Subject: Driverless carriers for our cleanrooms

Hello,

We buy for a group of public hospitals. In their sterile pharmacies and cell-therapy laboratories, staff still push heavy trolleys between rooms. We need a low, flat-topped mobile robot chassis that carries our own transport modules. The framework contract is for about 200 a year. Price is scored in the tender, but we want a sound mid-priced product, with test evidence, that our technicians can maintain on site with hand tools.

Module and goods weigh up to 300 kg. Their common centre lies within 100 mm lengthwise and 50 mm sideways of the deck's middle, and up to 300 mm above it. Modules bolt down with six M6 screws, in two rows 400 mm apart with 200 mm between screws, reaching 6 mm into the deck. They are open frames that leave 200 mm free above the deck between the two rows. Each draws up to 500 W at 48 V and needs data and stop connections.

Our lifts and doors allow 950 x 650 mm, a deck height of 350 mm and 140 kg without the module. The chassis must turn on the spot within 1,100 mm and reach 1.4 m/s. It meets 5% ramps, 5 mm steps and 30 mm gaps. One charge must last 12 hours, not counting the module's draw. It should charge at a dock or by a hand-plugged lead, and one person must be able to swap the battery without tools.

The rooms are ISO Class 5, and everything is wiped down daily. We ask for IP21. People walk all round the chassis, so it must comply with ISO 3691-4, with person detection to PL d in every direction.

Regards,
Central purchasing

---

**1. What load and floor ask for**

Loaded, the robot weighs 300 + 128 = 428 kg. A 5% ramp takes 428 × 9.81 × 0.05 = 210 N, and rolling at an assumed 2% takes 84 N. I limit braking to 0.7 m/s². A stop going down the ramp then needs up to 428 × (0.7 + 0.49) = 509 N at the floor; at 1.2 m/s² it would be 723 N. Grip on the drive wheels is the hard part, more than motor power.

**2. Keeping six wheels on an uneven floor**

Two driven wheels in the middle turn the robot on the spot, and four casters carry the corners.
- With all six wheels fixed to the frame, a 5 mm step can lift the driven ones.
- Drive wheels on their own springs need 509 / 0.55 = 925 N of spring force. Of the empty robot's 1,256 N that leaves only 331 N for four casters, and less over a crest.

So each drive wheel shares a rocker with the caster behind it, and the front casters share a pendulum beam. Wheel load now grows with payload. The rocker pin lies 200 mm behind the wheel and 114 mm ahead of the caster's swivel. A 50 N/mm spring, pressed from 63 to 54 mm, adds 450 N at 100 mm from the pin for the empty robot. Under a central 300 kg each drive wheel carries an estimated 700 N.

At the foot of a 5% ramp the front pivot rises 314 × 0.05 = 15.7 mm. Over the 514 mm between pivots that is 1.7°, within the rockers' ±2.5°.

The frame thus stands on three points, at (±197, 200) and, with the front casters trailing 25 mm, (0, −289) mm. With the load 100 mm forward, a stop down the ramp moves its line of action another 522 × (0.7 + 0.49) / 9.81 = 63 mm forward. The support triangle is 50 mm wide to each side there, which only just covers the allowed 50 mm offset. Braking at 1.2 m/s² would move it 90 mm, to where the triangle is only 40 mm wide.

**3. Motor, gear and brake**

A 150 mm wheel at 1.4 m/s allows a ratio of at most 16.8:1 from 3,000 rpm. A nearly empty pack gives 39 V, and in proportion allows only 16.8 × 39 / 48 = 13.7:1. I take 12:1, which gives 1.96 m/s at 48 V; the safety controller limits the robot to 1.4 m/s.
- Rated pull is 2 × 1.27 × 12 × 0.94 / 0.075 = 382 N, against 294 N on the ramp.
- Peak torque is 3.8 × 12 × 0.94 = 43 N m a wheel, under the reducer's 60 N m.
- The 1.5 N m motor brakes hold 2 × 1.5 × 12 / 0.075 = 480 N, against 210 N.

Motor, sealed hub reducer and wheel lie in one line, so no belt or open gear sheds particles.

**4. Arms, pins and casters**

The arms are 15 mm S235 plate, welded to turned hubs and caster pads. The worst front caster load, stopping down a ramp with the load forward, is about 1,280 N, against the caster's 200 kg. The beam is weakest at the notch for the pad, where 29 mm of web remains: 1,280 × 75 / (15 × 29² / 6) = 46 MPa. Shocks from steps come on top and need a test. Each pin runs in two dry bushes of 20 × 20 mm, 55 mm apart. The front pin carries 2,480 N, and the casters' trail loads one of its bushes more: (1,240 + 2,480 × 25 / 55) / 400 = 5.9 MPa.

**5. Seeing all round from two corners**

Two 275° safety scanners at opposite corners cover every direction. Four short-range sensors would add parts and blind seams. The scan plane lies 185 mm up, below the top of the standard's 200 mm lying test body. The body is therefore split by a 31 mm slot.

Upright scanners would stand where the casters swivel, so they hang upside down in the upper tier. Apart from the scanners' hoods, everything that crosses the slot stays in a core 350 × 610 mm. Its side wall clears the edge of the scanners' fields by over 5 mm.

**6. Carrying the deck across the slot**

Four 30 mm steel posts stand directly over two 15 mm aluminium walls, which stand on a 10 mm steel base plate. The slot floor and deck are 10 mm aluminium. If one middle mount takes a third of the load, a 180 mm strip of deck, less the mount's 12 mm hole, between posts 416 mm apart sees 981 × 416 / 4 / 2,800 = 36 MPa. The M6 inserts are closed at the bottom, so no screw can reach the battery.

**7. Where the battery goes**

The motors leave 74 mm between their ends, so a pack low in the middle is ruled out. It lies in the upper tier and slides out sideways through a latched hatch. 48 V × 50 Ah = 2,400 Wh, which at a mean 160 W lasts 15 hours when new and 12 hours when worn to 80%. It weighs about 17.5 kg, has a bar handle and plugs in blind.

**8. Power, stopping and cables**

Both motors at their rating, a 500 W module and 80 W of 24 V loads draw 1,580 / 39 = 41 A from a nearly empty pack, so the main fuse is 50 A. Scanners, stop buttons and the module's stop loop go to a safety controller. A safety module watches the speed, the bumpers and the brakes. The robot brakes on its motors first; torque is removed at standstill, or at once if the ramp fails.

Cables between the tiers part at two keyed couplings. Those passing the pack lie in a duct. The motor cables stand as free arches in the core and flex with the rockers. There is no fan.

**9. Making 200 a year**

- Covers and shell: 3 mm 5052 sheet, laser-cut, rolled and welded. The thickness takes an M4 countersink and leaves a land. Cast or moulded covers would need large tools for this volume.
- Deck and slot floor: routed plate, powder coated.
- Walls and pivot blocks: milled, with each pivot bore reamed from a dowel hole so that the two bores of a pin line up.
- Rockers and beam: laser-cut, welded, then machined and painted.
- Brackets: folded steel sheet, zinc plated.
- Treads: TPU moulded on to knurled aluminium rims, a small mould.
- Runners: milled acetal.
- Bought: motors, reducers, casters, scanners, safety edges, battery, drives, controllers and connectors.

**10. Assembly and service**

1. Build the rockers, beam, end covers and upper shell as units.
2. Set the blocks and long walls on the base plate by their dowels, with the rockers and beam between them, and add the cross walls. Push in the three pins, then fit the screws.
3. Fit the lower electrics and springs; draw the slot floor down on them.
4. Fit the end covers and side panels.
5. Set the upper shell on its feet, clamp it with the posts and plug the couplings.
6. Fit the upper electrics, battery and hatch, then deck and corner covers. Level the scanners with the corner covers off.

A wheel comes off behind its side panel. Fuses are changed behind a small cover in the upper tier's rear face, with the pack out.

**11. Check against the brief**

- 300 kg within the load envelope: to be tested with 330 kg. The drive wheels need a friction of up to 0.55 by estimate, in a full stop down a ramp. Braking at 1.2 m/s² would ask for over 0.55 × 1.69 / 1.19 = 0.78, hence the limit of 0.7 m/s². The scanners' fields allow 1.4² / (2 × 0.7) = 1.4 m for it, and more in a curve, where the robot brakes more gently.
- Module fixing: met, six M6 on 400 × 400 mm. The aerials stand 152 mm above the deck, within the free 200 mm.
- Module supply: met. From a nearly empty pack, 500 / 39 = 13 A would load a 15 A fuse to 85%, which is high for long duty. It loads the 20 A fuse to 64%; the leads are 2.5 mm² and the socket carries 20 A. Signals and stop loop have their own sockets.
- Footprint: met, 842 × 582 mm over the bumpers.
- Deck height: met, 302.5 mm.
- Mass: met, 128 kg.
- Turning circle: met, 973 mm.
- Speed: met at 48 V, with 1.96 m/s at rated motor speed; to be tested on a nearly empty pack at 39 V. In proportion it falls there to 1.96 × 39 / 48 = 1.6 m/s. Reducers of 15:1 would give only 1.28 m/s, a miss.
- Ramp: met for pull and swing; grip to be tested.
- Steps and gaps: to be tested with a run-up. Starting against a 5 mm step, an 80 mm caster needs a push of 0.55 of its load. The payload alone, 100 mm forward, puts 2,943 × 300 / 489 = 1,806 N on the front pair. That takes 1,000 N, a friction of over 1,000 / 1,400 = 0.71 at the drive wheels, which I can't count on. Larger front casters, or a control that backs off for a run-up, must be worked out.
- 12 hours: to be tested. Worn to 80%, the pack still gives 48 × 50 × 0.8 / 160 = 12 hours; one of 40 Ah would give that only when new, with no reserve for ageing. The pack's maker must confirm 50 Ah in this case, at about 17.5 kg.
- Dock and hand charging: met, by rear contacts and a front socket.
- Battery swap: met as to tools, with latch and handle only. Whether one person can safely lift 17.5 kg in and out so near the floor is to be tested.
- ISO Class 5 and IP21: to be tested. Tread wear is the likeliest source of particles.
- Wiping: to be tested. Alcohol may craze acrylic, so the light lenses are PETG, which stands it better.
- ISO 3691-4 and PL d: to be validated as a whole.
- Maintenance with hand tools: met for fuses and battery; wheels and casters also need the robot jacked up.
- Price: not costed.

Trade-offs, none of which I accept as it stands. The first two are misses, and all three hold up release; the model that follows has no lock, no side buttons and no brake release for a dead robot:
- The three-pin frame tips on to its buffers under an estimated 71 kg on the rear edge or 46 kg on a front corner mount, so modules must be set down from above. For loading, a lock must hold rockers and beam to the frame and bar driving; its strength must be worked out.
- The sides have no stop button; a module can add one through its stop loop. As people walk all round, each side needs its own; the room for it must be worked out.
- Without 24 V the brakes can't be opened, so a dead robot needs a fresh pack or must be lifted. It could keep a person pinned, so a brake release with a supply of its own must be worked out.

design.py (build123d, millimetres) builds the pieces and their assembly, and ends with product, the parts list, where each made piece names the folder of its shop programs. Its other words: bodies: what moves as one, the first standing still; joins: how the copies of a body hold; joints: a tree, each at 0 in the pose drawn; stops: copies that meet at the end of a range; couples: gears, screws, belts and cables; rolls: how it runs on the floor; springs: their two ends; cables: drawn only; order: each copy with the way it comes from, and how far; show: about six seconds of the product at work; along: threaded on before the wire is fixed; bends: pressed aside as the other moves; carries: the load of its use; yearly: how many are made in a year; spec: the ratings, loads, sizes and flows of such a product; drives: what moves each axis; tools: tool points with their payload. Part 1 of 4:

FILE: design.py
"""Cleanroom mobile robot chassis for 300 kg: two driven wheels on rockers, four casters, two corner scanners.

The front, with the control panel, faces -y; the left side, with the battery hatch, faces +x.
"""
import math
from functools import cache

from build123d import *


def both(*points):
    """The points and their images across the centre line x = 0."""
    return [(side * x, y) for side in (1, -1) for x, y in points]


def four(*points):
    """The points and their images across both centre lines."""
    return [(x, end * y) for end in (-1, 1) for x, y in both(*points)]


def half_turn(*points):
    """The points, and the same turned half round the origin."""
    return [(way * x, way * y) for way in (1, -1) for x, y in points]


def ring(diameter, count, start=0):
    angles = [math.radians(start + k * 360 / count) for k in range(count)]
    return [(diameter / 2 * math.cos(a), diameter / 2 * math.sin(a)) for a in angles]


def shifted(points, centre, angle=0):
    """The points turned by an angle and moved to a centre."""
    c, s = math.cos(math.radians(angle)), math.sin(math.radians(angle))
    return [(centre[0] + c * x - s * y, centre[1] + s * x + c * y) for x, y in points]


# ---- Standard threads and fasteners
PITCH = {3: 0.5, 4: 0.7, 5: 0.8, 6: 1.0, 8: 1.25}
TAP_DRILL = {3: 2.5, 4: 3.3, 5: 4.2, 6: 5.0, 8: 6.8}
CLEAR = {3: 3.4, 4: 4.5, 5: 5.5, 6: 6.6, 8: 9.0}
CLEAR_IN_SKIN = {3: 3.4, 4: 4.8}  # leaves a land under a countersink in 3 mm sheet
SINK = 2.24  # ISO 10642: head diameter over thread diameter
CBORE = {3: (6, 3.5), 4: (8, 5), 5: (9.5, 5.5)}  # for ISO 4762 heads: diameter, depth
CLINCH = {3: (4.2, 6.3, 1.5), 4: (5.4, 7.9, 2)}  # hole, body, height
NUT = {3: (5.5, 2.4), 4: (7, 3.2), 8: (13, 6.8)}  # across flats, height
LOCK_NUT_H, WASHER, STUD_L = {3: 4, 4: 5}, (4.3, 12, 1), 12  # ISO 10511; ISO 7093 M4; self-clinching studs M4
DOWEL_FIT = 0.02  # a pin's hole is reamed so much under its size to grip it, and over to slide on it
LEAD_IN, SLIP = 0.5, 0.3  # chamfer at a fit; room a side in a laser-cut window

# ---- Body
WIDTH, LENGTH, CORNER_R = 560, 820, 55
HALF_W, HALF_L = WIDTH / 2, LENGTH / 2
CORNER_X, CORNER_Y = HALF_W - CORNER_R, HALF_L - CORNER_R
SKIN, PLATE = 3, 10
INNER_W, INNER_L = HALF_W - SKIN, HALF_L - SKIN
CLEARANCE = 27
BASE_Z, WALL_H, POST_H = 27.5, 120, 125
BASE_TOP = BASE_Z + PLATE
WALL_TOP = BASE_TOP + WALL_H
SLOT_Z = WALL_TOP + PLATE
UPPER_Z = 198.5
FLOOR_TOP = UPPER_Z + SKIN
DECK_Z = SLOT_Z + POST_H
HEIGHT = DECK_Z + PLATE
SEAM = 1

# ---- Frame
POST_X, POST_Y = 150, 208
POSTS = four((POST_X, POST_Y))
POST_D, POST_FLATS, POST_FLAT_H, POST_TAP = 30, 27, 14, 20
FOOT_L, FOOT_STUD, POST_L, POST_STUD = UPPER_Z - SLOT_Z, 25, DECK_Z - FLOOR_TOP, 18  # each post clamps the upper floor on its foot
SPIGOT, SPIGOT_PLAY, SPIGOT_ROOM = (16, 2.5), 0.2, 3  # two of the feet locate the upper shell
RELIEF_D, RELIEF_W = 6, 2.5  # run-out of an M8 thread
WALL_T, WALL_HALF, WALL_SCREW_Y, CROSS_SCREW_X, WALL_TAP = 15, 228, 90, 100, 18
CROSS_HALF = POST_X - WALL_T / 2 - 0.5
MOTOR_NOTCH, WINDOW_R = (70, 80), 12
ENTRY_AT, ENTRY_WINDOW, ENTRY_WINDOW_R = (55, 100), (60, 24), 4  # the only opening in each cross wall
ENTRY_FRAME, ENTRY_SCREWS, ENTRY_PITCH = (100, 40, 12), both((42, 0)), 10  # a split frame shuts it and grips each lead in a grommet
FRONT_LEADS, REAR_LEADS = (3, 3, 3), (5, 5, 3, 3, 3)  # their diameters from right to left
WALL_SCREWS_ABOVE = four((POST_X, WALL_SCREW_Y), (CROSS_SCREW_X, POST_Y))
WALL_SCREWS_BELOW = WALL_SCREWS_ABOVE + POSTS
BLOCK_W, BLOCK_T, BLOCK_TAP = 56, 20, 13
BLOCK_SCREW, DOWEL_D, DOWEL_L, DOWEL_PROUD, SET_SCREW_L = 20, 5, 20, 8, 16
ROCKER_BLOCK_W, ROCKER_BLOCK_FOOT, BLOCK_STEP = 140, 90, 12  # beyond its foot, a tongue carries the pin inside the side bracket
# Each piece that carries a pivot pin stands on two dowels, and its bore is reamed from the nearer one, so that the two bores of a pin line up
PIVOT_FOOT_DOWELS, PIVOT_FOOT_SCREWS = both((21, 0)), both((8, 0))
ROCKER_FOOT_DOWELS, ROCKER_FOOT_SCREWS = [(54, 0), (-20, 0)], [(x, 0) for x in (-4, 17, 38)]
WALL_DOWEL_Y, FAR_DOWEL_HOLE = 175, 5.1  # a long wall's front dowel has play, so that the pitch needn't match
DOWEL_SLOT, DOWEL_MOUTH = (6.5, 5.1), 7  # three slots that point at the middle locate the slot floor
SPACERS = four((262.5, 82))
SPACER_D = 10
COVER_GAP = 0.5  # between the end covers and the plates that they wrap
LAND_HALF, LAND_TAPER = 235, 15  # the slot floor has its full width where the side panels bear on it
WHEEL_WELL_X, WHEEL_WELL_HALF, MOTOR_WELL_X, MOTOR_WELL_HALF, CASTER_WELL_D, WELL_R = POST_X + WALL_T / 2, 74, 30, MOTOR_NOTCH[0] / 2, 160, 6
WELL_FLOOR_T, WELD_GAP = 5, 0.2  # a thinner plate shuts each motor's well and leaves it room to drop
COLLAR, COLLAR_RISE, COLLAR_R, COLLAR_AT = (92, 102, 3), 6, 10, -13  # it rides on the motor, 1.5 outside the long wall, and covers the notch
CORE_WINDOW = (274, 392)
WHEEL_RELIEF, WHEEL_RELIEF_R, WHEEL_RELIEF_DEPTH = (50, 70), 8, 6  # room over each wheel at full bump

# ---- Wheels and suspension
WHEEL_D, WHEEL_W, TRACK = 150, 40, 470
AXLE_Z = WHEEL_D / 2
TREAD_EDGE_R, TREAD_CROWN = 3, 0.5
RIM_D, RIM_BORE, RIM_PCD, RIM_CBORE = 134, 100, 114, (10, 7.5)
RIM_SCREWS = ring(RIM_PCD, 8)
SIDE_BLOCK_X, SIDE_BLOCK_Y, FRONT_BLOCK_Y = 246, 115, -362
# Load envelope: 300 kg with its centre within 100 along and 50 across of the deck's middle, and 300 above it at most. The drives' ramps are
# limited to 0.7 m/s2 and curves to 0.15 m/s2 sideways; a curve takes twice its value off the ramp, and the scanners' fields allow for that.
PIVOT_Y, PIVOT_Z, ROCKER_SWING, BEAM_SWING = 200, 80, 2.5, 3  # the rockers' pins lie under the rear mounts
PIN_D, PIN_PLAY, PIN_L, PIN_HEAD, PIN_GROOVE, PIN_RELIEF, PULLER_TAP = 20, 0.05, 113, (26, 3), (18, 7), 2, 12
BUSH_D, BUSH_L, BUSH_FLANGE = 23, 20, (30, 1.5)
HUB_D, HUB_FIT = 36, 0.2
HUB_ROOM = SIDE_BLOCK_X - BLOCK_T / 2 - POST_X - WALL_T / 2
HUB_L = HUB_ROOM - 2 * BUSH_FLANGE[1] - 0.5
INNER_BLOCK_Y = FRONT_BLOCK_Y + BLOCK_T + HUB_ROOM
BLOCKS = [((SIDE_BLOCK_X, SIDE_BLOCK_Y), 90), ((-SIDE_BLOCK_X, SIDE_BLOCK_Y), 90), ((0, FRONT_BLOCK_Y), 0), ((0, INNER_BLOCK_Y), 0)]
BLOCK_SCREWS = [p for centre, angle in BLOCKS for p in shifted(both((BLOCK_SCREW, 0)), centre, angle)]
BLOCK_DOWELS = [centre for centre, angle in BLOCKS[:3]]
DOWEL_SLOTS = [(centre, 90 - angle) for centre, angle in BLOCKS[:3]]
BLOCK_SCREWS_BELOW = [p for block, points in zip(BLOCKS, 2 * [ROCKER_FOOT_SCREWS] + 2 * [PIVOT_FOOT_SCREWS]) for p in shifted(points, *block)]
BLOCK_DOWELS_BELOW = [p for block, points in zip(BLOCKS, 2 * [ROCKER_FOOT_DOWELS] + 2 * [PIVOT_FOOT_DOWELS]) for p in shifted(points, *block)]
NEAR_WALL_DOWELS, FAR_WALL_DOWELS = both((POST_X, WALL_DOWEL_Y)), both((POST_X, -WALL_DOWEL_Y))
ARM_T, ARM_X, ARM_TIP_Z, ARM_BELLY_Z, ARM_HEAD_R, ARM_R = 15, 182.5, 126, 52, 47, 8
HEAD_TOP, SADDLE_Z, TAIL_TOP, BEAM_TOP = 140.5, 99.5, 145.5, 144  # a rocker's upper edge over the axle, under the spring and at the caster; the beam's
ARM_SHOULDER, SADDLE_Y, TAIL_Y, ARM_TAPER = 18, (75, 130), 250, 12  # where these stretches end: past the axle, and short of the caster
BELLY_END, ARM_HEEL = PIVOT_Y + 26, 8  # from its belly the web rises straight to the pad, and covers so much of the pad's end
ARM_FACE = ARM_X + ARM_T / 2
CASTER_Y, CASTER_H, CASTER_D, CASTER_W, CASTER_TRAIL = 314, 105, 80, 66, 25
CASTERS = four((ARM_X, CASTER_Y))
PAD, PAD_R, CASTER_FLANGE, CASTER_BOLTS = (100, 85), 6, 6, four((40, 30))  # the usual 100 x 85 caster plate, drilled on 80 x 60
PAD_TOP = CASTER_H + PLATE
BUFFER, BUFFER_STUD, BUFFER_TAP = (15, 8), 10, 11.5  # solid stops at the ends of the swing
ROCKER_BUFFERS, BEAM_BUFFERS = [(0, HEAD_TOP), (286, TAIL_TOP)], both((100, BEAM_TOP))  # along the arm, and over the floor
SPRING_BUFFER, BEAM_SPRINGS = (25, 14), both((72, BEAM_TOP))  # cellular; the one on the rising side centres and damps the beam
SPRING_Y, SPRING_D, SPRING_WIRE, SPRING_COILS, SPRING_FREE = 100, 28, 4.5, 6.5, 63
SEAT_D, SEAT_T, SEAT_SPIGOT, SEAT_POCKET = 30, 3, (18.4, 8), (30.4, 2)  # the upper seat lies in a pocket of the slot floor
SPRINGS_AT = both((ARM_X, SPRING_Y))
SPRING_Z = (SADDLE_Z + SEAT_T, WALL_TOP + SEAT_POCKET[1] - SEAT_T)
# 400 W servo with the usual 60 mm flange: 50 mm pilot, 70 mm bolt circle, keyed 14 mm shaft
MOTOR_SQ, MOTOR_PILOT, MOTOR_FLANGE, SHAFT_D, SHAFT_L, KEY = 60, 50, 8, 14, 30, 5
MOTOR_L, BRAKE_L, ENCODER_L = 86, 32, 20
MOTOR_SCREWS, REDUCER_SCREWS = ring(70, 4, 45), ring(76, 4)
MOTOR_PLUGS = {"power": (0, -70), "brake": (0, -100), "encoder": (-9, -128), "safe encoder": (9, -128)}  # across and along the motor
RATIO, MOTOR_NM, MOTOR_PEAK_NM, MOTOR_RPM, GEAR_EFFICIENCY = 12, 1.27, 3.8, 3000, 0.94
RIM_SEAT = TRACK / 2 - WHEEL_W / 2 - ARM_FACE  # from the rocker's face
SPINDLE_D, HUB_BEARING_D, HUB_BEARING_W, HUB_BEARING_AT = 70, 90, 10, (22, 42)  # two 6814 bearings

# ---- Lower covers
PANEL_HALF = 255
PANEL_SCREW_Y, PANEL_SCREW_Z, PANEL_TOP_SCREW_Y = 220, (57.5, 137.5), (-175, 0, 175)
PANEL_SCREWS = [(y, z) for y in (-PANEL_SCREW_Y, PANEL_SCREW_Y) for z in PANEL_SCREW_Z]
PANEL_TOP_SCREWS = [(y, WALL_TOP + PLATE / 2) for y in PANEL_TOP_SCREW_Y]
EDGE_TAP = 11
COVER_END = PANEL_HALF + SEAM / 2
COVER_SCREW_X, COVER_SCREW_Z = 120, 77.5
RIM_SCREWS_M3, RIM_SCREWS_M4 = both((174, -402.5), (272.5, -302)), both((30, -400))
COVER_RIM_W, COVER_RIM_T = 12, 5
BRACKET_T, BRACKET_R = 2, 2
SIDE_BRACKET_Y, SIDE_BRACKET_X, SIDE_BRACKET_FOOT = (178, 236), 228, (258, PANEL_SCREW_Y)
SIDE_BRACKET_HEAD = (237.5, 190)
END_BRACKET_W, END_BRACKET_H, END_BRACKET_FOOT, END_BRACKET_SCREW = 26, 50, 24, 15
LIGHT_Z, LIGHT_H, LIGHT_LEG, LENS_GAP = 142, 16, 35, 0.25
LED_H, LED_T, LED_LEG = 20, 8, 45
CLIP, CLIP_X, CLIP_REACH = (16, 16, 1.5), (155, 105), 6  # they hold the lights' leads along the end covers, clear of the casters
BUMPER_Z, BUMPER_H, BUMPER_T, BUMPER_R = 38.5, 18, 11, 7
RAIL_H, RAIL_T, RAIL_SCREW_X, RAIL_SCREW_Y = 10, 5, (-195, -65, 65, 195), -325
BUMPER_LEAD, BUMPER_LEAD_D, SLEEVE_D, SLEEVE_PROUD = (85, 40.5), 5, 4.5, 3
CLAMP_Y, CLAMP_L, CLAMP_H, CLAMP_T, CLAMP_SLOPE, CLAMP_EDGE = COVER_END, 16.5, 21, BUMPER_T, 12, 1
CLAMP_POCKET, CLAMP_POCKET_R, CLAMP_DEPTH, CLAMP_SCREW_Y, CLAMP_TAP = (2 * RAIL_T + 4, RAIL_H + 2), 3.5, 6, 262, 6
CLAMP_GROOVES, CLAMP_GROOVE, CLAMP_WAIST, CLAMP_GROOVE_DEPTH = (1.8, 5.4), (2, 17), 8, 2.5  # the H in its free end
BUMPER_END = CLAMP_Y + CLAMP_L
RAIL_END = BUMPER_END - CLAMP_DEPTH + 0.5
CONTACT_Z, CONTACT_X, CONTACT_D, CONTACT_T, CONTACT_STUD = 95, 27, 36, 5, 28
CONTACT_PLAY, LUG_T, LUG_L = 0.4, 1.5, 26
CONTACT_BLOCK, CONTACT_WINDOW, CONTACT_WINDOW_R, CONTACT_SCREW_X = (150, 56, 12), (110, 46), 8, 66
CONTACT_BOSS = [side - 2 * SLIP for side in CONTACT_WINDOW]
BOOT, BOOT_FLANGE, BOOT_WALL, BOOT_SCREWS = (86, 57, 22), 3, 2, four((CONTACT_SCREW_X, 18))  # the cover over the studs and lugs
LUG_BARREL, LEAD_SLOT = 9, 5.5
LUG_AXIS = NUT[8][1] + LUG_BARREL / 2

# ---- Slot and scanners
SCANNERS = half_turn((HALF_W - 72, 72 - HALF_L))
SCANNER_ANGLES = (-45, 135)
SCAN_PLANE, SCANNER_WELL_D, HOOD_D = 185.43, 96, 86
SCANNER_FACE = SCAN_PLANE + 50.5  # its mounting face is uppermost
SCANNER_W, SCANNER_BACK, SCANNER_BODY_H, SCANNER_H = 106, 66, 33, 80
SCANNER_SCREWS, SCANNER_PLUGS = [(x, y) for x in (0, -34) for y in (-30, 30)], [(-56, -15), (-56, 15)]
SCANNER_BRACKET_AT, SCANNER_BRACKET = -17, (116, 54)  # its middle behind the axis; width and length
HAT_FOOT, HAT_SCREW, HOLE_EDGE = 20, 12, 10  # feet of the bridge-shaped brackets
LEVEL_GAP, LEVEL_STUD_L = 5, 20  # each foot of a scanner's bracket is set between two nuts, from 1.8 lower to 3 higher
CORE_X, CORE_Y, CORE_R, CORE_GAP = 175, 305, 40, 0.5  # the wall hangs clear of the slot floor
CORE_H = UPPER_Z - SLOT_Z - CORE_GAP

# ---- Upper covers
FRONT_SEAM_X, SIDE_SEAM_Y = 111, -240
SKIRT_TOP, CORNER_COVER_Z = DECK_Z - SEAM, UPPER_Z + 1.5
DECK_SCREW_IN, FRONT_POST_X, SIDE_POST_Y, FRONT_LUG_X = 12, 90, -220, -190
SEAM_POSTS = half_turn((FRONT_POST_X, DECK_SCREW_IN - HALF_L), (HALF_W - DECK_SCREW_IN, SIDE_POST_Y))
*DECK_LUGS, HINGE_POST_AT = half_turn((FRONT_LUG_X, DECK_SCREW_IN - HALF_L), (DECK_SCREW_IN - HALF_W, SIDE_POST_Y))
DECK_EDGE_SCREWS = [*SEAM_POSTS, *DECK_LUGS, HINGE_POST_AT]
CORNER_SCREW_AT, CORNER_SCREW_Z = 28, (213.5, 273.5)  # from the deck screw of the same post
SEAM_POST_T, SEAM_POST_EDGE, SEAM_POST_TAP, LUG_H = 2 * (DECK_SCREW_IN - SKIN), 8, 13, 20
SEAM_POST_W, SEAM_POST_H = CORNER_SCREW_AT + 2 * SEAM_POST_EDGE, DECK_Z - FLOOR_TOP
DECK_MOUNTS = [(x, y) for x in (-200, 200) for y in (-200, 0, 200)]  # M6 for the top module, whose screws may reach 6 deep
INSERT_HOLE, INSERT_PRESS, INSERT_MOUTH, INSERT_HEAD = 9, 0.04, 12, 11.4  # closed at the bottom, so that no screw reaches the battery
INSERT_DRILL, INSERT_TAP = 8.5, 7
LID, LID_Y, LID_R, LID_GAP, LID_SCREW_X = (230, 130), 190, 4, 0.5, 105
LID_WINDOW, GASKET_OUT, GASKET_GROOVE, GASKET = (186, 112), 4, (4, 2.1), (3, 3)  # the cover squeezes the foam by 30%
KNOCK_OUT, KNOCK_OUT_GROOVE, KNOCK_OUT_SKIN = 20.5, 2, 0.6  # for an M20 gland over each of the top module's sockets
ANTENNA_X, ANTENNA_H, ANTENNA_D, ANTENNA_FOOT = 75, 152, 11.5, (9, 21)
ANTENNA_GRIP, ANTENNA_RIBS, ANTENNA_KNUCKLE, ANTENNA_BLADE, ANTENNA_SLANT = (10, 9), 16, (5, 30), (4, 35, 75), 15
SMA_HOLE, SMA_THREAD, SMA_L, SMA_NUT = 6.5, 6.35, 10, (8, 2)  # RP-SMA bulkhead socket, 1/4-36
FACE_Z = 245.5  # middle of the control panel, the socket and the latch
HATCH_Y, HATCH_Z, HATCH_R, HATCH_OPEN = (-196, 131), (UPPER_Z + SEAM, SKIRT_TOP), 1.5, 90
RIB_Y, RIB_Z, RIB_H, RIB_NOSE = (-148, 128), (226.5, 266), 16, (60, 5)
REAR_SKIRT_Y, STRIP_HOLE = HATCH_Y[1] + 2, (-201, 3)
HINGE_SCREW_Y, HINGE_Z = (107.5, 116.5), (215, 277.5)
HINGE_AT, HINGE_EYE_R, HINGE_STOP = (270, 152), 6, 13  # the stop pin stands so far ahead of the hinge pin
HINGE_PIN, HINGE_SEAT, HINGE_BORE, HINGE_SET_L = (6, 90), 6.05, 6.1, 5  # both pins slide in and stand on the upper floor; set screws lock them
NECK_R, NECK_W, LEAF_T, LEAF_Y, HINGE_BLOCK_T = 23, 10, 8, 102, 14
HINGE_PINS, HINGE_MOUTH = [(0, 0), (0, -HINGE_STOP)], HINGE_PIN[0] + 2 * LEAD_IN
HINGE_BLOCK_Y = (REAR_SKIRT_Y, HINGE_POST_AT[1] + SEAM_POST_EDGE - SEAM_POST_W)
HINGE_BLOCK_H = HINGE_Z[1] - HINGE_Z[0] - PLATE - 0.5
LATCH_Y, LATCH_SLOT = -175, (32, 13)
LATCH_STUDS, LATCH_TRAVEL, LATCH_PLAY = [(0, -14), (0, 14)], 6, 0.6
PANEL_X, BEZEL, BEZEL_R, BEZEL_PROUD, BEZEL_SCREWS = -108, (110, 72), 5, 3, four((49, 30))
FIELD, FIELD_R, FIELD_DEPTH, FIELD_CHAMFER, LEGEND_T = (92, 52), 9.5, 9.5, 3, 1
BEZEL_EDGE_R = 1.5
BEZEL_WALL, BEZEL_FLOOR = 4, 2
BEZEL_WINDOW, BEZEL_WINDOW_R = [side + 2 * (BEZEL_WALL + SLIP) for side in FIELD], FIELD_R + BEZEL_WALL + SLIP
SELECTOR_AT, STOP_AT, BUTTONS_AT = (-32.5, 0), (1, 0), [(31, 13.5), (31, -13.5)]
LARGE_HOLE, SMALL_HOLE, RING_NUT_H = 22.3, 16.2, 4  # IEC 60947-5-1 panel holes
LEGEND_Y = -HALF_L - BEZEL_PROUD + FIELD_DEPTH - LEGEND_T
CUP_X, CUP_D, CUP_FLOOR_D, CUP_DEPTH, CUP_FILLET = 27, 70, 58, 24, 5
CUP_WALL, CUP_FLOOR, CUP_HOLE = 3, 6, 25
SOCKET_FLANGE, SOCKET_D, SOCKET_PROUD, SOCKET_SCREWS = (34, 2.5), 27, 18, four((13, 13))
SOCKET_GROOVE = (19.5, 1, 3)  # round the insert's contacts: bore, width, depth
SOCKET_PINS, SOCKET_TAIL = ring(12, 4, 45), 14  # two poles and two pilots
REAR_STOP_X, STOP_CUP, STOP_DISC = -47, (62, 7, 3), (60, 0.5)  # the second stop button, in the rear skirt: its cup's bore, depth and floor
ISOLATOR_X, ISOLATOR_CUP, CUP_CORNER_R = 150, (74, 24, 4), 1
ISOLATOR, ISOLATOR_SCREWS, ISOLATOR_TAP, ISOLATOR_SHAFT = (54, 54, 55), four((18, 18)), 8, (6, 12)  # a 63 A switch with the usual 36 x 36 fixing
ISOLATOR_POLES, KNOB_PLATE, KNOB_GRIP = [(0, -14), (0, -40)], (64, 6), (10, 60, 30)  # its terminals lie on its left side
FUSE_WINDOW, FUSE_COVER, FUSE_COVER_R, FUSE_SCREW_X = (91, 70), (120, 82), 6, 52.5  # in the rear skirt, before the fuses

# ---- Battery
BATTERY, BATTERY_Y, BATTERY_X = (380, 290, 82), -38, -128
HANDLE_BAR, HANDLE_REACH, HANDLE_WELL = 19, 20.8, (48, 130, 66)  # 50 mm of finger room behind the bar
FOAM_PAD = (50, 25, 6)  # the hatch's foam, squeezed by 30%, holds the pack on two rubber buffers
SOLE, GUIDE, GUIDE_PLAY, FLARE = (426, 24, 5), (370, 8, 20), 0.5, (30, 6)  # the runners, which alone locate the pack
RAMP_TIP, RUNNER_SCREW_X, RUNNER_HEAD = 0.5, (-100, 0, 100), 1.2  # the screws' heads lie so far under the battery
RUNNER_SINK = SINK * 4 + 2 * RUNNER_HEAD
RUNNER_SCREWS = [(x, -SOLE[1] / 2) for x in RUNNER_SCREW_X]
RUNNERS = [((BATTERY_X + BATTERY[0] / 2, BATTERY_Y + way * (BATTERY[1] / 2 + GUIDE_PLAY)), angle) for way, angle in ((1, 0), (-1, 180))]
BATTERY_Z = FLOOR_TOP + SOLE[2]
BATTERY_MIDDLE = BATTERY_Z + BATTERY[2] / 2
STOP_W, STOP_H, STOP_CHEEK, STOP_T, STOP_R = 170, 74, 47, 5, 8  # the channel that stops the pack
PACK_BUFFER, PACK_BUFFERS = (20, 10), both((55, -25))  # about the plug
STOP_X = BATTERY_X - PACK_BUFFER[1]
BATTERY_PLUG, PLUG_LEAD_IN, PLUG_PLAY, OVERTRAVEL = (56, 20, 25), 2, 0.2, 4.5  # the buffers give 2 when the pack is shoved home
SOCKET_BODY, SOCKET_FLOAT, SOCKET_EAR_T, SOCKET_BUSH, BATTERY_SOCKET_SCREW = (66, 30, 26), 1.5, 4, (9, 4.3), 44
SOCKET_WINDOW = [side + 2 * SOCKET_FLOAT for side in SOCKET_BODY[:2]]
POLES, POLE_D, POLE_REACH = both((15, 0)), 8, 12
PILOTS, PILOT_D, PILOT_REACH, PILOT_PLUGS = four((3, 3)), 2, 6, [(0, -8), (0, 8)]  # CAN and enable loop; they make last and break first

# ---- Electrics: each unit's case (length, width, height), its places, and its plugs on top
UNIT_FLANGE, UNIT_EAR, PLUG_D, PLUG_H = 3, 12, 11, 12


def row(names, pitch, y=0):
    """Plugs side by side about the middle of a case."""
    return {name: ((k - (len(names) - 1) / 2) * pitch, y) for k, name in enumerate(names)}


# In the upper tier
CONTROLLER, CONTROLLER_AT = (220, 130, 44), (5, 284)
CONTROLLER_PLUGS = row(("network", "speaker", "safety", "battery", "drives", "supply", "top module"), 25, -30) | {"top module": (77, -30)}  # the last stands clear of the top module's power cable
SAFETY, SAFETY_AT = (150, 90, 36), (0, -305)
SAFETY_PLUGS = row(("rear scanner", "contactor 1", "contactor 2", "top module", "controller", "supply", "module"), 20, 25)
SAFETY_PLUGS |= row(("selector", "front stop", "reset", "rear stop", "charger", "front scanner"), 24, -25)
SWITCH, SWITCH_AT = (90, 56, 26), (-220, 170)  # lies along y
SWITCH_PLUGS = {"front scanner": (-30, 10), "supply": (-30, -10), "wifi": (0, -10), "controller": (30, -10), "rear scanner": (30, 10)}
WIFI, WIFI_AT = (90, 64, 26), (220, 255)  # lies along y
WIFI_PLUGS = {"left antenna": (-30, 15), "right antenna": (-10, 15), "network": (30, 0)}
DUCT, DUCT_AT, DUCT_SCREWS = (280, 40, 80), (-253, BATTERY_Y), both((120, 0))  # it takes every cable past the pack, behind the battery stop
DUCT_WALL, DUCT_SLOT, DUCT_PITCH, DUCT_SLOTS, DUCT_LIP = 2, (8, 65), 15, 17, 6
DIODE, DIODES_AT = (60, 40, 22), [(-211, BATTERY_Y + way * 5.5 * DUCT_PITCH) for way in (-1, 1)]  # they lie along y
DIODE_PLUGS = row(("in", "out"), 3 * DUCT_PITCH)
CONTACTOR, STOP_CONTACTORS_AT = (44, 40, 40), [(105, 153), (160, 153)]  # they lie along y
CONTACTOR_PLUGS = row(("in", "out"), 30, -10) | {"coil": (0, 10)}
TERMINALS, TERMINALS_AT, FUSE_WALL = (100, 42, 36), (47.5, 372), (10, 68)  # its fuses stand on a wall between its plugs and the fuse cover
TERMINAL_WAYS = row(("battery minus", "earth", "converter", "left drive", "right drive", "top module", "switched"), 14, -14)
TERMINAL_WAYS |= row(("battery plus", "dock minus", "dock plus", "hand charger", "to contactors", "from isolator", "to isolator"), 14, 2)
FUSE_WAYS, FUSE_ROW_Z = row(("hand charger", "dock", "left drive", "right drive", "top module", "converter"), 15), 26.5
BLADE_FUSE, BLADE, BLADES = (5, 19, 12), (0.65, 5.2, 6.5), [(0, -4.65), (0, 4.65)]  # ISO 8820-3 type C (ATO)
MAIN_FUSE, MAIN_FUSE_STRIP, MAIN_FUSE_SCREWS = (16, 12, 8), (41, 12, 1), both((15, 0))  # ISO 8820-5 SF30 (MIDI)
MAIN_FUSE_Z, MAIN_FUSE_TAP = 58.5, 8
SPEAKER_AT, SPEAKER_SQ, SPEAKER_H, SPEAKER_SCREWS = (-225, -290), 66, 28, four((26, 26))
SOUND_HOLES, SOUND_HOLE_D = [(0, 0), *ring(20, 6), *ring(40, 12)], 5
INTERFACE, INTERFACE_H, TOP_SOCKET_TAIL = (104, 44), 28, 22  # low, to leave 60 mm for the plugs under the deck cover
TOP_SOCKETS = row(("stop loop", "signals", "power"), 34)
# Between the tiers: a socket on the slot floor, and its plug, which is pulled from above
COUPLING, COUPLING_PLUG_H, COUPLING_ROOM, COUPLING_PITCH, COUPLINGS_AT = (90, 36, 26), 18, 2, 15, both((62, -228))
COUPLING_WAYS = [row(("network", "controller", "drives", "safety", "module", "spare"), COUPLING_PITCH),
                 row(("converter", "right drive", "earth", "dock plus", "dock minus", "left drive"), COUPLING_PITCH)]
# In the core, all within the slot floor's window
DRIVE, DRIVES_AT = (105, 76, 32), both((70, -155))
DRIVE_PLUGS = row(("encoder", "logic", "power", "chopper", "supply"), 21, 25) | row(("bus", "bus link", "stop", "stop link"), 28, -25)
MODULE, MODULE_AT = (120, 60, 36), (0, -82)
MODULE_PLUGS = row(("right brake", "right encoder", "link", "left encoder", "left brake"), 22, -15) | row(("drives", "dock", "supply", "rear bumper", "front bumper"), 22, 15)
CONVERTER, CONVERTER_AT, CONVERTER_PLUGS = (125, 76, 36), (-95, 120), {"in": (-40, 20), "out": (40, -20)}  # lies along y
DOCK_CONTACTOR_AT = (-10, 72)
CHOPPER, CHOPPER_AT, CHOPPER_PLUGS = (80, 40, 30), (82, 72), row(("right drive", "left drive"), 40)
BOARD, BOARD_AT, BOARD_SCREWS, STANDOFF_H = (160, 90, 1.6), (45, 147), four((75, 40)), 10
BOARD_R, BOARD_HOLE = 3, 3.2
BOARD_PLUGS = dict(zip(("right drive", "module", "safety", "left drive", "light 2", "light 1"), [(x, -35) for x in (-50, -36, -22, -8, 30, 55)]))
BOARD_PLUGS |= dict(zip(("network", "in", "controller", "light 4", "light 3"), [(x, 35) for x in (-45, -25, 5, 30, 55)]))
EARTH_AT = (-15, 15)  # on the base plate


def ears(case):
    """The screw holes of a unit: two on a narrow case, four on a wide one."""
    x = case[0] / 2 + UNIT_EAR / 2
    return both((x, 0)) if case[1] < 70 else four((x, case[1] / 2 - HOLE_EDGE))


def feet(bracket):
    """The four screw holes in the feet of a bridge-shaped bracket."""
    return four((bracket[0] / 2 + HAT_SCREW, bracket[1] / 2 - HOLE_EDGE))


SCANNER_BRACKETS = [(shifted([(SCANNER_BRACKET_AT, 0)], centre, angle)[0], angle + 90) for centre, angle in zip(SCANNERS, SCANNER_ANGLES)]
SCANNER_FEET = [p for centre, angle in SCANNER_BRACKETS for p in shifted(feet(SCANNER_BRACKET), centre, angle)]
INTERFACE_FEET = shifted(feet(INTERFACE), (0, LID_Y))
DUCT_STUDS = shifted(DUCT_SCREWS, DUCT_AT, 90)
UNIT_STUDS = [*shifted(ears(CONTROLLER), CONTROLLER_AT), *shifted(ears(SAFETY), SAFETY_AT), *shifted(ears(TERMINALS), TERMINALS_AT), *shifted(SPEAKER_SCREWS, SPEAKER_AT),
              *[p for case, centres in ((SWITCH, [SWITCH_AT]), (WIFI, [WIFI_AT]), (DIODE, DIODES_AT), (CONTACTOR, STOP_CONTACTORS_AT))
                for centre in centres for p in shifted(ears(case), centre, 90)]]
FLOOR_STUDS = [*INTERFACE_FEET, *UNIT_STUDS, *DUCT_STUDS]  # flush with the ceiling of the slot
FLOOR_NUTS = [p for centre, angle in RUNNERS for p in shifted(RUNNER_SCREWS, centre, angle)]
COUPLING_SCREWS = [p for centre in COUPLINGS_AT for p in shifted(ears(COUPLING), centre)]
UNIT_SCREWS = [*[p for centre in DRIVES_AT for p in shifted(ears(DRIVE), centre)], *shifted(ears(CONVERTER), CONVERTER_AT, 90),
               *[p for case, centre in ((MODULE, MODULE_AT), (CONTACTOR, DOCK_CONTACTOR_AT), (CHOPPER, CHOPPER_AT)) for p in shifted(ears(case), centre)]]
END_BRACKET_SCREWS = four((COVER_SCREW_X, INNER_L - END_BRACKET_SCREW))
BASE_TAPS_M4 = [*UNIT_SCREWS, *END_BRACKET_SCREWS, EARTH_AT]
BASE_TAPS_M3 = shifted(BOARD_SCREWS, BOARD_AT)

X, Y, Z = Vector(1, 0, 0), Vector(0, 1, 0), Vector(0, 0, 1)
ON_BASE = (Align.CENTER, Align.CENTER, Align.MIN)
UNDER = (Align.CENTER, Align.CENTER, Align.MAX)
FROM_CORNER = (Align.MIN, Align.MIN)


# ---- Features and outlines that several pieces share
def at(origin, normal=Z, along=None):
    """A place whose z is the normal: where a screw bears, or where a hole is entered."""
    normal = Vector(normal)
    return Plane(origin, along or (Y if abs(normal.X) > 0.9 else X), normal).location


def above(points, z):
    return [at((x, y, z)) for x, y in points]


def below(points, z):
    return [at((x, y, z), -Z) for x, y in points]


def drill(places, diameter, depth):
    with Locations(*places):
        Cylinder(diameter / 2, depth, align=UNDER, mode=Mode.SUBTRACT)


def core_depth(size, depth):
    """How deep the tap drill goes for a blind thread."""
    return depth + 3 * PITCH[size]


def tap_blind(places, size, depth):
    drill(places, TAP_DRILL[size], core_depth(size, depth))
    drill(places, size, depth)


def chamfer_mouth(places, diameter, mouth):
    with Locations(*places):
        Cone(diameter / 2, mouth / 2, (mouth - diameter) / 2, align=UNDER, mode=Mode.SUBTRACT)


def countersink(places, size, thickness):
    hole = (CLEAR_IN_SKIN if thickness == SKIN else CLEAR)[size]
    drill(places, hole, thickness)
    chamfer_mouth(places, hole, SINK * size)


def counterbore(places, size, thickness):
    drill(places, CLEAR[size], thickness)
    drill(places, *CBORE[size])


def outline(inset=0):
    """The body's plan, drawn in by so much all round."""
    with BuildSketch() as plan:
        RectangleRounded(WIDTH - 2 * inset, LENGTH - 2 * inset, CORNER_R - inset)
    return plan.sketch


def band(inset, thickness, x=(-WIDTH, WIDTH), y=(-LENGTH, LENGTH)):
    """The stretch between x and y of a wall that follows the body's plan."""
    with BuildSketch() as plan:
        add(outline(inset))
        add(outline(inset + thickness), mode=Mode.SUBTRACT)
        with Locations((x[0], y[0])):
            Rectangle(x[1] - x[0], y[1] - y[0], align=FROM_CORNER, mode=Mode.INTERSECT)
    return plan.sketch


def bent(points, thickness, radius):
    """The section of a sheet whose middle runs through the points."""
    with BuildSketch() as section:
        with BuildLine():
            FilletPolyline(*points, radius=radius + thickness / 2)
        trace(line_width=thickness)
    return section.sketch


def turned(*points):
    """The half section of a round piece, as (radius, z) corners."""
    with BuildSketch(Plane.XZ) as section:
        with BuildLine():
            Polyline(*points, close=True)
        make_face()
    return section.sketch


# ---- Frame
@cache
def make_base_plate():
    """The wheel wells are open to the sides, so that a wheel comes off once its side panel is off."""
    with BuildPart() as plate:
        with BuildSketch() as plan:
            add(outline(SKIN + COVER_GAP))
            with BuildSketch(mode=Mode.PRIVATE) as well:
                for start, half in ((WHEEL_WELL_X, WHEEL_WELL_HALF), (MOTOR_WELL_X, MOTOR_WELL_HALF)):
                    with Locations((start, -half)):
                        Rectangle(HALF_W + WELL_R - start, 2 * half, align=FROM_CORNER)
                fillet(well.vertices(), WELL_R)
            with PolarLocations(0, 2):
                add(well.sketch, mode=Mode.SUBTRACT)
            with Locations(*CASTERS):
                Circle(CASTER_WELL_D / 2, mode=Mode.SUBTRACT)
        extrude(plan.sketch, PLATE)
        countersink(below(WALL_SCREWS_BELOW, 0), 6, PLATE)
        countersink(below(BLOCK_SCREWS_BELOW + SPACERS, 0), 5, PLATE)
        countersink(below(four(SIDE_BRACKET_FOOT), 0), 4, PLATE)
        drill(below(BLOCK_DOWELS_BELOW + NEAR_WALL_DOWELS, 0), DOWEL_D + DOWEL_FIT, PLATE)
        drill(below(FAR_WALL_DOWELS, 0), FAR_DOWEL_HOLE, PLATE)
        drill(below(BASE_TAPS_M4, 0), 4, PLATE)
        drill(below(BASE_TAPS_M3, 0), 3, PLATE)
    return plate.part


@cache
def make_well_floor():
    """In its place on the left, flush with the underside of the base plate."""
    with BuildPart() as floor:
        with BuildSketch() as plan:
            with Locations((WHEEL_WELL_X, 0)):
                Rectangle(WHEEL_WELL_X - MOTOR_WELL_X - WELD_GAP / 2, 2 * MOTOR_WELL_HALF - WELD_GAP, align=(Align.MAX, Align.CENTER))
            fillet(plan.vertices().group_by(Axis.X)[0], WELL_R)
        extrude(amount=WELL_FLOOR_T)
    return floor.part


def dowel_holes(places):
    """Reamed to grip a dowel, and drilled a little deeper."""
    drill(places, DOWEL_D - DOWEL_FIT, BLOCK_TAP)
    drill(places, DOWEL_D - 0.2, BLOCK_TAP + 2)


def wall_edge(places, top):
    """Holes in the upper or lower edge of a wall that lies flat."""
    return [at((u, WALL_H if top else 0, WALL_T / 2), Y if top else -Y) for u in places]


@cache
def make_long_wall():
    with BuildPart() as wall:
        with BuildSketch():
            Rectangle(2 * WALL_HALF, WALL_H, align=(Align.CENTER, Align.MIN))
            RectangleRounded(MOTOR_NOTCH[0], 2 * MOTOR_NOTCH[1], WINDOW_R, mode=Mode.SUBTRACT)
        extrude(amount=WALL_T)
        bore = [(PIVOT_Y, PIVOT_Z - BASE_TOP)]
        drill(above(bore, WALL_T), PIN_D, WALL_T)
        chamfer_mouth(above(bore, WALL_T) + below(bore, 0), PIN_D, PIN_D + 2 * LEAD_IN)
        tap_blind(wall_edge((-POST_Y, -WALL_SCREW_Y, WALL_SCREW_Y, POST_Y), False), 6, WALL_TAP)
        tap_blind(wall_edge((-WALL_SCREW_Y, WALL_SCREW_Y), True), 6, WALL_TAP)
        tap_blind(wall_edge((-POST_Y, POST_Y), True), 8, WALL_TAP)
        dowel_holes(wall_edge((-WALL_DOWEL_Y, WALL_DOWEL_Y), False))
    return wall.part


ENTRY_IN_WALL = (ENTRY_AT[0], ENTRY_AT[1] - BASE_TOP)


@cache
def make_cross_wall():
    with BuildPart() as wall:
        with BuildSketch():
            Rectangle(2 * CROSS_HALF, WALL_H, align=(Align.CENTER, Align.MIN))
            with Locations(ENTRY_IN_WALL):
                RectangleRounded(*ENTRY_WINDOW, ENTRY_WINDOW_R, mode=Mode.SUBTRACT)
        extrude(amount=WALL_T)
        drill(above(shifted(ENTRY_SCREWS, ENTRY_IN_WALL), WALL_T), 4, WALL_T)
        for top in (False, True):
            tap_blind(wall_edge((-CROSS_SCREW_X, CROSS_SCREW_X), top), 6, WALL_TAP)
    return wall.part


@cache
def cable_entry(leads):
    """It lies on a cross wall at z = 0."""
    with BuildPart() as frame:
        with BuildSketch():
            RectangleRounded(*ENTRY_FRAME[:2], 5)
        extrude(amount=ENTRY_FRAME[2])
        drill(above(ENTRY_SCREWS, ENTRY_FRAME[2]), CLEAR[4], ENTRY_FRAME[2])
        for k, point in row(range(len(leads)), ENTRY_PITCH).items():
            drill(above([point], ENTRY_FRAME[2]), leads[k], ENTRY_FRAME[2])
    return frame.part


def bearing_block(width, foot, bore_x, screws_below, dowels_below):
    """A block about its upper dowel, with the pivot's bore and the set screw beyond it. It bears on the plates with its foot's width."""
    far = width - BLOCK_W / 2
    with Locations((-BLOCK_W / 2, 0, WALL_H / 2)):
        for size, height in ((foot, WALL_H), (width, WALL_H - 2 * BLOCK_STEP)):
            Box(size, BLOCK_T, height, align=(Align.MIN, Align.CENTER, Align.CENTER))
    mouths = [at((bore_x, side * BLOCK_T / 2, PIVOT_Z - BASE_TOP), side * Y) for side in (1, -1)]
    drill(mouths[:1], PIN_D, BLOCK_T)
    chamfer_mouth(mouths, PIN_D, PIN_D + 2 * LEAD_IN)
    drill([at((far, 0, PIVOT_Z - BASE_TOP), X)], 6, far - bore_x)
    tap_blind(above(both((BLOCK_SCREW, 0)), WALL_H) + below(screws_below, 0), 5, BLOCK_TAP)
    dowel_holes(above([(0, 0)], WALL_H) + below(dowels_below, 0))


PIVOT_BLOCK = (BLOCK_W, BLOCK_W, 0, PIVOT_FOOT_SCREWS, PIVOT_FOOT_DOWELS)
ROCKER_BLOCK = (ROCKER_BLOCK_W, ROCKER_BLOCK_FOOT, PIVOT_Y - SIDE_BLOCK_Y, ROCKER_FOOT_SCREWS, ROCKER_FOOT_DOWELS)


@cache
def make_pivot_block():
    with BuildPart() as block:
        bearing_block(*PIVOT_BLOCK)
    return block.part


@cache
def make_rocker_block():
    with BuildPart() as block:
        bearing_block(*ROCKER_BLOCK)
    return block.part


@cache
def make_spacer():
    with BuildPart() as spacer:
        Cylinder(SPACER_D / 2, WALL_H, align=ON_BASE)
        chamfer(spacer.edges().filter_by(GeomType.CIRCLE), LEAD_IN)
        tap_blind(above([(0, 0)], WALL_H) + below([(0, 0)], 0), 5, BLOCK_TAP)
    return spacer.part


def slot_floor_edge():
    """The threads for the side panels' upper screws."""
    return [at((side * INNER_W, y, PLATE / 2), side * X) for side in (1, -1) for y in PANEL_TOP_SCREW_Y]


LAND = [(INNER_W - COVER_GAP, -LAND_HALF - LAND_TAPER), (INNER_W, -LAND_HALF), (INNER_W, LAND_HALF), (INNER_W - COVER_GAP, LAND_HALF + LAND_TAPER)]
SLOT_FLOOR_CBORES = {5: BLOCK_SCREWS + SPACERS, 4: half_turn(*RIM_SCREWS_M4), 3: half_turn(*RIM_SCREWS_M3)}

@cache
def make_slot_floor():
    with BuildPart() as plate:
        with BuildSketch():
            add(outline(SKIN + COVER_GAP))
            Polygon(*half_turn(*LAND), align=None)
            RectangleRounded(*CORE_WINDOW, WINDOW_R, mode=Mode.SUBTRACT)
            with Locations(*SCANNERS):
                Circle(SCANNER_WELL_D / 2, mode=Mode.SUBTRACT)
        extrude(amount=PLATE)
        with BuildSketch():
            with Locations(*both((TRACK / 2, 0))):
                RectangleRounded(*WHEEL_RELIEF, WHEEL_RELIEF_R)
        extrude(amount=WHEEL_RELIEF_DEPTH, mode=Mode.SUBTRACT)
        drill(below(SPRINGS_AT, 0), *SEAT_POCKET)
        drill(above(POSTS, PLATE), CLEAR[8], PLATE)
        with BuildSketch():
            with Locations(*[Location(centre, angle) for centre, angle in DOWEL_SLOTS]):
                SlotOverall(*DOWEL_SLOT)
        extrude(amount=PLATE, mode=Mode.SUBTRACT)
        chamfer_mouth(below(BLOCK_DOWELS, 0), DOWEL_D, DOWEL_MOUTH)
        countersink(above(WALL_SCREWS_ABOVE, PLATE), 6, PLATE)
        countersink(above(four(SIDE_BRACKET_HEAD), PLATE), 3, PLATE)
        for size, points in SLOT_FLOOR_CBORES.items():
            counterbore(above(points, PLATE), size, PLATE)
        drill(above(COUPLING_SCREWS, PLATE), 4, PLATE)
        tap_blind(slot_floor_edge(), 4, EDGE_TAP)
    return plate.part


def stud(length):
    """Corners of an M8 stud that hangs from z = 0, with its run-out and its chamfer."""
    return [(0, -length), (3, -length), (4, 1 - length), (4, -RELIEF_W), (RELIEF_D / 2, -RELIEF_W), (RELIEF_D / 2, 0)]


def post(length, stud_length, spigot=()):
    """A round post on z = 0, with a stud below, and spanner flats and a thread above."""
    r = POST_D / 2
    head = [*spigot, (0, spigot[-1][1] if spigot else length)]
    revolve(turned(*stud(stud_length), (r - LEAD_IN, 0), (r, LEAD_IN), (r, length - LEAD_IN), (r - LEAD_IN, length), *head), Axis.Z)
    with Locations(*[(x, 0, length) for x in (-POST_FLATS, POST_FLATS)]):
        Box(POST_FLATS, POST_D, POST_FLAT_H, align=UNDER, mode=Mode.SUBTRACT)
    tap_blind(above([(0, 0)], head[-1][1]), 8, POST_TAP)


@cache
def make_post_foot():
    r, top = SPIGOT[0] / 2, FOOT_L + SPIGOT[1]
    with BuildPart() as foot:
        post(FOOT_L, FOOT_STUD, [(r, FOOT_L), (r, top - 2 * LEAD_IN), (r - 2 * LEAD_IN, top)])
    return foot.part


@cache
def make_core_post():
    with BuildPart() as part:
        post(POST_L, POST_STUD)
    return part.part


def lid_rebate():
    with BuildSketch() as plan:
        with Locations((0, LID_Y)):
            RectangleRounded(LID[0] + 2 * LID_GAP, LID[1] + 2 * LID_GAP, LID_R + LID_GAP)
    return plan.sketch


def gasket_plan(width):
    """A band round the deck's service opening."""
    with BuildSketch() as plan:
        for out, mode in ((GASKET_OUT + width / 2, Mode.ADD), (GASKET_OUT - width / 2, Mode.SUBTRACT)):
            RectangleRounded(LID_WINDOW[0] + 2 * out, LID_WINDOW[1] + 2 * out, WINDOW_R + out, mode=mode)
    return plan.sketch


@cache
def make_gasket():
    with BuildPart() as gasket:
        extrude(gasket_plan(GASKET[0]), GASKET[1])
    return gasket.part


@cache
def make_deck():
    with BuildPart() as deck:
        with BuildSketch():
            add(outline())
            with Locations((0, LID_Y)):
                RectangleRounded(*LID_WINDOW, WINDOW_R, mode=Mode.SUBTRACT)
        extrude(amount=PLATE)
        extrude(Plane.XY.offset(PLATE) * lid_rebate(), -SKIN, mode=Mode.SUBTRACT)
        extrude(Pos(0, LID_Y, PLATE - SKIN) * gasket_plan(GASKET_GROOVE[0]), -GASKET_GROOVE[1], mode=Mode.SUBTRACT)
        countersink(above(POSTS, PLATE), 8, PLATE)
        counterbore(above(DECK_EDGE_SCREWS, PLATE), 4, PLATE)
        drill(below(DECK_MOUNTS, 0), INSERT_HOLE, PLATE)
        chamfer_mouth(below(DECK_MOUNTS, 0), INSERT_HOLE, INSERT_MOUTH)
        drill(above(both((LID_SCREW_X, LID_Y)), PLATE), 4, PLATE)
    return deck.part


INSERT_D = INSERT_HOLE + INSERT_PRESS
INSERT_SIDE = [(INSERT_D / 2 - LEAD_IN, PLATE), (INSERT_D / 2, PLATE - LEAD_IN), (INSERT_D / 2, (INSERT_MOUTH - INSERT_D) / 2), (INSERT_HEAD / 2, (INSERT_MOUTH - INSERT_HEAD) / 2), (INSERT_HEAD / 2, 0)]


@cache
def make_deck_insert():
    """It is pressed in from below, and its cone takes the screw's pull."""
    with BuildPart() as insert:
        revolve(turned((0, PLATE), *INSERT_SIDE, (0, 0)), Axis.Z)
        drill(above([(0, 0)], PLATE), TAP_DRILL[6], INSERT_DRILL)
        drill(above([(0, 0)], PLATE), 6, INSERT_TAP)
    return insert.part


@cache
def make_deck_cover():
    with BuildPart() as cover:
        with BuildSketch():
            RectangleRounded(*LID, LID_R)
            with Locations(*both((ANTENNA_X, 0))):
                Circle(SMA_HOLE / 2, mode=Mode.SUBTRACT)
        extrude(amount=SKIN)
        with BuildSketch():
            with Locations(*TOP_SOCKETS.values()):
                Circle(KNOCK_OUT / 2)
                Circle(KNOCK_OUT / 2 - KNOCK_OUT_GROOVE, mode=Mode.SUBTRACT)
        extrude(amount=SKIN - KNOCK_OUT_SKIN, mode=Mode.SUBTRACT)
        countersink(above(both((LID_SCREW_X, 0)), SKIN), 4, SKIN)
    return cover.part


# ---- Suspension; the arms lie flat, with their y as the height over the floor
def tail(caster, pad, top):
    """Corners of an arm's end over a caster, from its underside round to its upper edge. The pad lies in a notch, and is welded at its end too."""
    heel, tip = caster - pad / 2 - WELD_GAP, caster + pad / 2 - ARM_R
    return [(heel, PAD_TOP - ARM_HEEL), (heel, PAD_TOP), (tip, PAD_TOP), (tip, ARM_TIP_Z), (caster - ARM_TAPER, top)]


def arm_edge(points):
    """Holes in the upper edge of an arm."""
    return [at((u, z, ARM_T / 2), Y) for u, z in points]


ROCKER_THREADS, BEAM_THREADS = arm_edge([*ROCKER_BUFFERS, (SPRING_Y, SADDLE_Z)]), arm_edge(BEAM_BUFFERS + BEAM_SPRINGS)


@cache
def make_rocker_arm():
    back = [(TAIL_Y, TAIL_TOP), (SADDLE_Y[1], SADDLE_Z), (SADDLE_Y[0], SADDLE_Z), *both((ARM_SHOULDER, HEAD_TOP)), (-ARM_HEAD_R, CASTER_H)]
    with BuildPart() as arm:
        with BuildSketch() as side:
            Polygon((-ARM_HEAD_R, AXLE_Z), (0, ARM_BELLY_Z), (BELLY_END, ARM_BELLY_Z), *tail(CASTER_Y, PAD[1], TAIL_TOP), *back, align=None)
            with Locations((0, AXLE_Z)):
                Circle(ARM_HEAD_R)
            fillet(side.vertices().filter_by(lambda v: v.Y in [z for _, z in back] or abs(v.Y - ARM_BELLY_Z) < 0.01 and v.X > 0), 2 * ARM_R)
            with Locations((PIVOT_Y, PIVOT_Z)):
                Circle((HUB_D + HUB_FIT) / 2, mode=Mode.SUBTRACT)
        extrude(amount=ARM_T)
        axle = [(0, AXLE_Z)]
        drill(above(axle, ARM_T), MOTOR_PILOT, ARM_T)
        chamfer_mouth(above(axle, ARM_T) + below(axle, 0), MOTOR_PILOT, MOTOR_PILOT + 2 * LEAD_IN)
        drill(above(shifted(MOTOR_SCREWS, *axle), ARM_T), 5, ARM_T)
        drill(above(shifted(REDUCER_SCREWS, *axle), ARM_T), CLEAR[8], ARM_T)
        tap_blind(ROCKER_THREADS, 5, BUFFER_TAP)
    return arm.part


@cache
def make_front_beam():
    half = [(HUB_D, ARM_BELLY_Z), *tail(ARM_X, PAD[0], BEAM_TOP)]
    with BuildPart() as beam:
        with BuildSketch() as side:
            Polygon(*half, *[(-x, y) for x, y in reversed(half)], align=None)
            fillet(side.vertices().filter_by(lambda v: v.Y in (BEAM_TOP, ARM_BELLY_Z)), 2 * ARM_R)
            with Locations((0, PIVOT_Z)):
                Circle((HUB_D + HUB_FIT) / 2, mode=Mode.SUBTRACT)
        extrude(amount=ARM_T)
        tap_blind(BEAM_THREADS, 5, BUFFER_TAP)
    return beam.part


@cache
def make_caster_pad():
    with BuildPart() as pad:
        with BuildSketch():
            RectangleRounded(*PAD, PAD_R)
            with Locations(*CASTER_BOLTS):
                Circle(8 / 2, mode=Mode.SUBTRACT)
        extrude(amount=PLATE)
    return pad.part


@cache
def make_pivot_hub():
    with BuildPart() as hub:
        with BuildSketch():
            Circle(HUB_D / 2)
            Circle(BUSH_D / 2, mode=Mode.SUBTRACT)
        extrude(amount=HUB_L / 2, both=True)
        chamfer(hub.edges().filter_by(GeomType.CIRCLE), LEAD_IN)
    return hub.part


@cache
def make_pivot_pin():
    """The head bears at z = 0 and has a thread for a puller; the set screw locks in the groove."""
    r, head, groove = (PIN_D - PIN_PLAY) / 2, PIN_HEAD[0] / 2, PIN_GROOVE[0] / 2
    near, far = (PIN_GROOVE[1] - BLOCK_T) / 2, (-PIN_GROOVE[1] - BLOCK_T) / 2
    with BuildPart() as pin:
        revolve(turned((0, -PIN_L), (r - 1, -PIN_L), (r, 2 - PIN_L), (r, far), (groove, far), (groove, near), (r, near), (r, -PIN_RELIEF), (groove, -PIN_RELIEF), (groove, 0),
                       (head, 0), (head, PIN_HEAD[1] - LEAD_IN), (head - LEAD_IN, PIN_HEAD[1]), (0, PIN_HEAD[1])), Axis.Z)
        tap_blind(above([(0, 0)], PIN_HEAD[1]), 6, PULLER_TAP)
    return pin.part


@cache
def make_bush():
    bore = PIN_D / 2 + 0.02
    with BuildPart() as bush:
        revolve(turned((bore, -BUSH_L), (BUSH_D / 2 - LEAD_IN, -BUSH_L), (BUSH_D / 2, 1 - BUSH_L), (BUSH_D / 2, 0), (BUSH_FLANGE[0] / 2, 0),
                       (BUSH_FLANGE[0] / 2, BUSH_FLANGE[1]), (bore + LEAD_IN, BUSH_FLANGE[1]), (bore, BUSH_FLANGE[1] - LEAD_IN)), Axis.Z)
    return bush.part


@cache
def buffer(diameter, height):
    """A round buffer on a steel plate with an M5 stud."""
    with BuildPart() as part:
        Cylinder(diameter / 2, height, align=ON_BASE)
        Cylinder(5 / 2, BUFFER_STUD, align=UNDER)
    return part.part


@cache
def make_rocker_spring():
    with BuildPart() as spring:
        with BuildSketch():
            Circle(SPRING_D / 2)
            Circle(SPRING_D / 2 - SPRING_WIRE, mode=Mode.SUBTRACT)
        extrude(amount=SPRING_Z[1] - SPRING_Z[0])
    return spring.part


SEAT_H = SEAT_T + SEAT_SPIGOT[1]
SEAT_SIDE = [(SEAT_SPIGOT[0] / 2 - 2 * LEAD_IN, SEAT_H), (SEAT_SPIGOT[0] / 2, SEAT_H - 2 * LEAD_IN), (SEAT_SPIGOT[0] / 2, SEAT_T), (SEAT_D / 2, SEAT_T), (SEAT_D / 2, 0)]


@cache
def make_spring_seat():
    """It centres an end of the spring, and keeps it from fretting on metal."""
    with BuildPart() as seat:
        revolve(turned((CLEAR[5] / 2, SEAT_H), *SEAT_SIDE, (CLEAR[5] / 2, 0)), Axis.Z)
    return seat.part


# ---- Twin-wheel caster, about its swivel axis, on the floor
@cache
def make_caster_plate():
    with BuildPart() as plate:
        with BuildSketch(Plane.XY.offset(CASTER_H)):
            RectangleRounded(*PAD, PAD_R)
            with Locations(*CASTER_BOLTS):
                Circle(CLEAR[8] / 2, mode=Mode.SUBTRACT)
        extrude(amount=-CASTER_FLANGE)
        revolve(turned((0, CASTER_H - 1), (32, CASTER_H - 1), (32, 91), (10, 91), (10, 85), (14, 85), (14, 82), (0, 82)), Axis.Z)
    return plate.part


@cache
def make_caster_fork():
    with BuildPart() as fork:
        with BuildSketch(Plane.YZ):
            Polygon((-20, 84), (CASTER_TRAIL - 13, CASTER_D / 2), (CASTER_TRAIL + 13, CASTER_D / 2), (28, 84), align=None)
            with Locations((CASTER_TRAIL, CASTER_D / 2)):
                Circle(13)
        extrude(amount=6, both=True)
        with Locations((0, 0, 83)):
            Cylinder(31, 7.9, align=ON_BASE)
        with Locations(at((0, CASTER_TRAIL, CASTER_D / 2), X)):
            Cylinder(6, CASTER_W)
            with Locations((0, 0, CASTER_W / 2 - 2), (0, 0, 2 - CASTER_W / 2)):
                Cylinder(9, 4)
        revolve(turned((0, 92), (10.05, 92), (10.05, 85.1), (14.5, 85.1), (14.5, 81.5), (0, 81.5)), Axis.Z, mode=Mode.SUBTRACT)
    return fork.part


@cache
def make_caster_wheel():
    """One of the twins, along its axle from the middle of the fork."""
    out = CASTER_W / 2
    with BuildPart() as wheel:
        revolve(turned((6.05, 6.2), (14, 6.2), (14, 8), (CASTER_D / 2, 8), (CASTER_D / 2, out), (30, out), (28, out - 4.2), (6.05, out - 4.2)), Axis.Z)
        fillet(wheel.edges().filter_by(GeomType.CIRCLE).group_by(Edge.radius)[-1], 4)
    return wheel.part


# ---- Servo motor with brake and encoder, from its flange at z = 0
def motor_section():
    """The square body, fluted at the corners for the flange screws."""
    with BuildSketch() as section:
        Rectangle(MOTOR_SQ, MOTOR_SQ)
        with Locations(*ring(80, 4, 45)):
            Circle(11, mode=Mode.SUBTRACT)
    return section.sketch


def plugs(places):
    """Sockets with their keyed plugs in them."""
    with Locations(*places):
        Cylinder(PLUG_D / 2 + 1, 4, align=ON_BASE)
        Cylinder(PLUG_D / 2, PLUG_H, align=ON_BASE)


def motor_plug(name):
    across, along = MOTOR_PLUGS[name]
    return at((across, MOTOR_SQ / 2, along), Y)
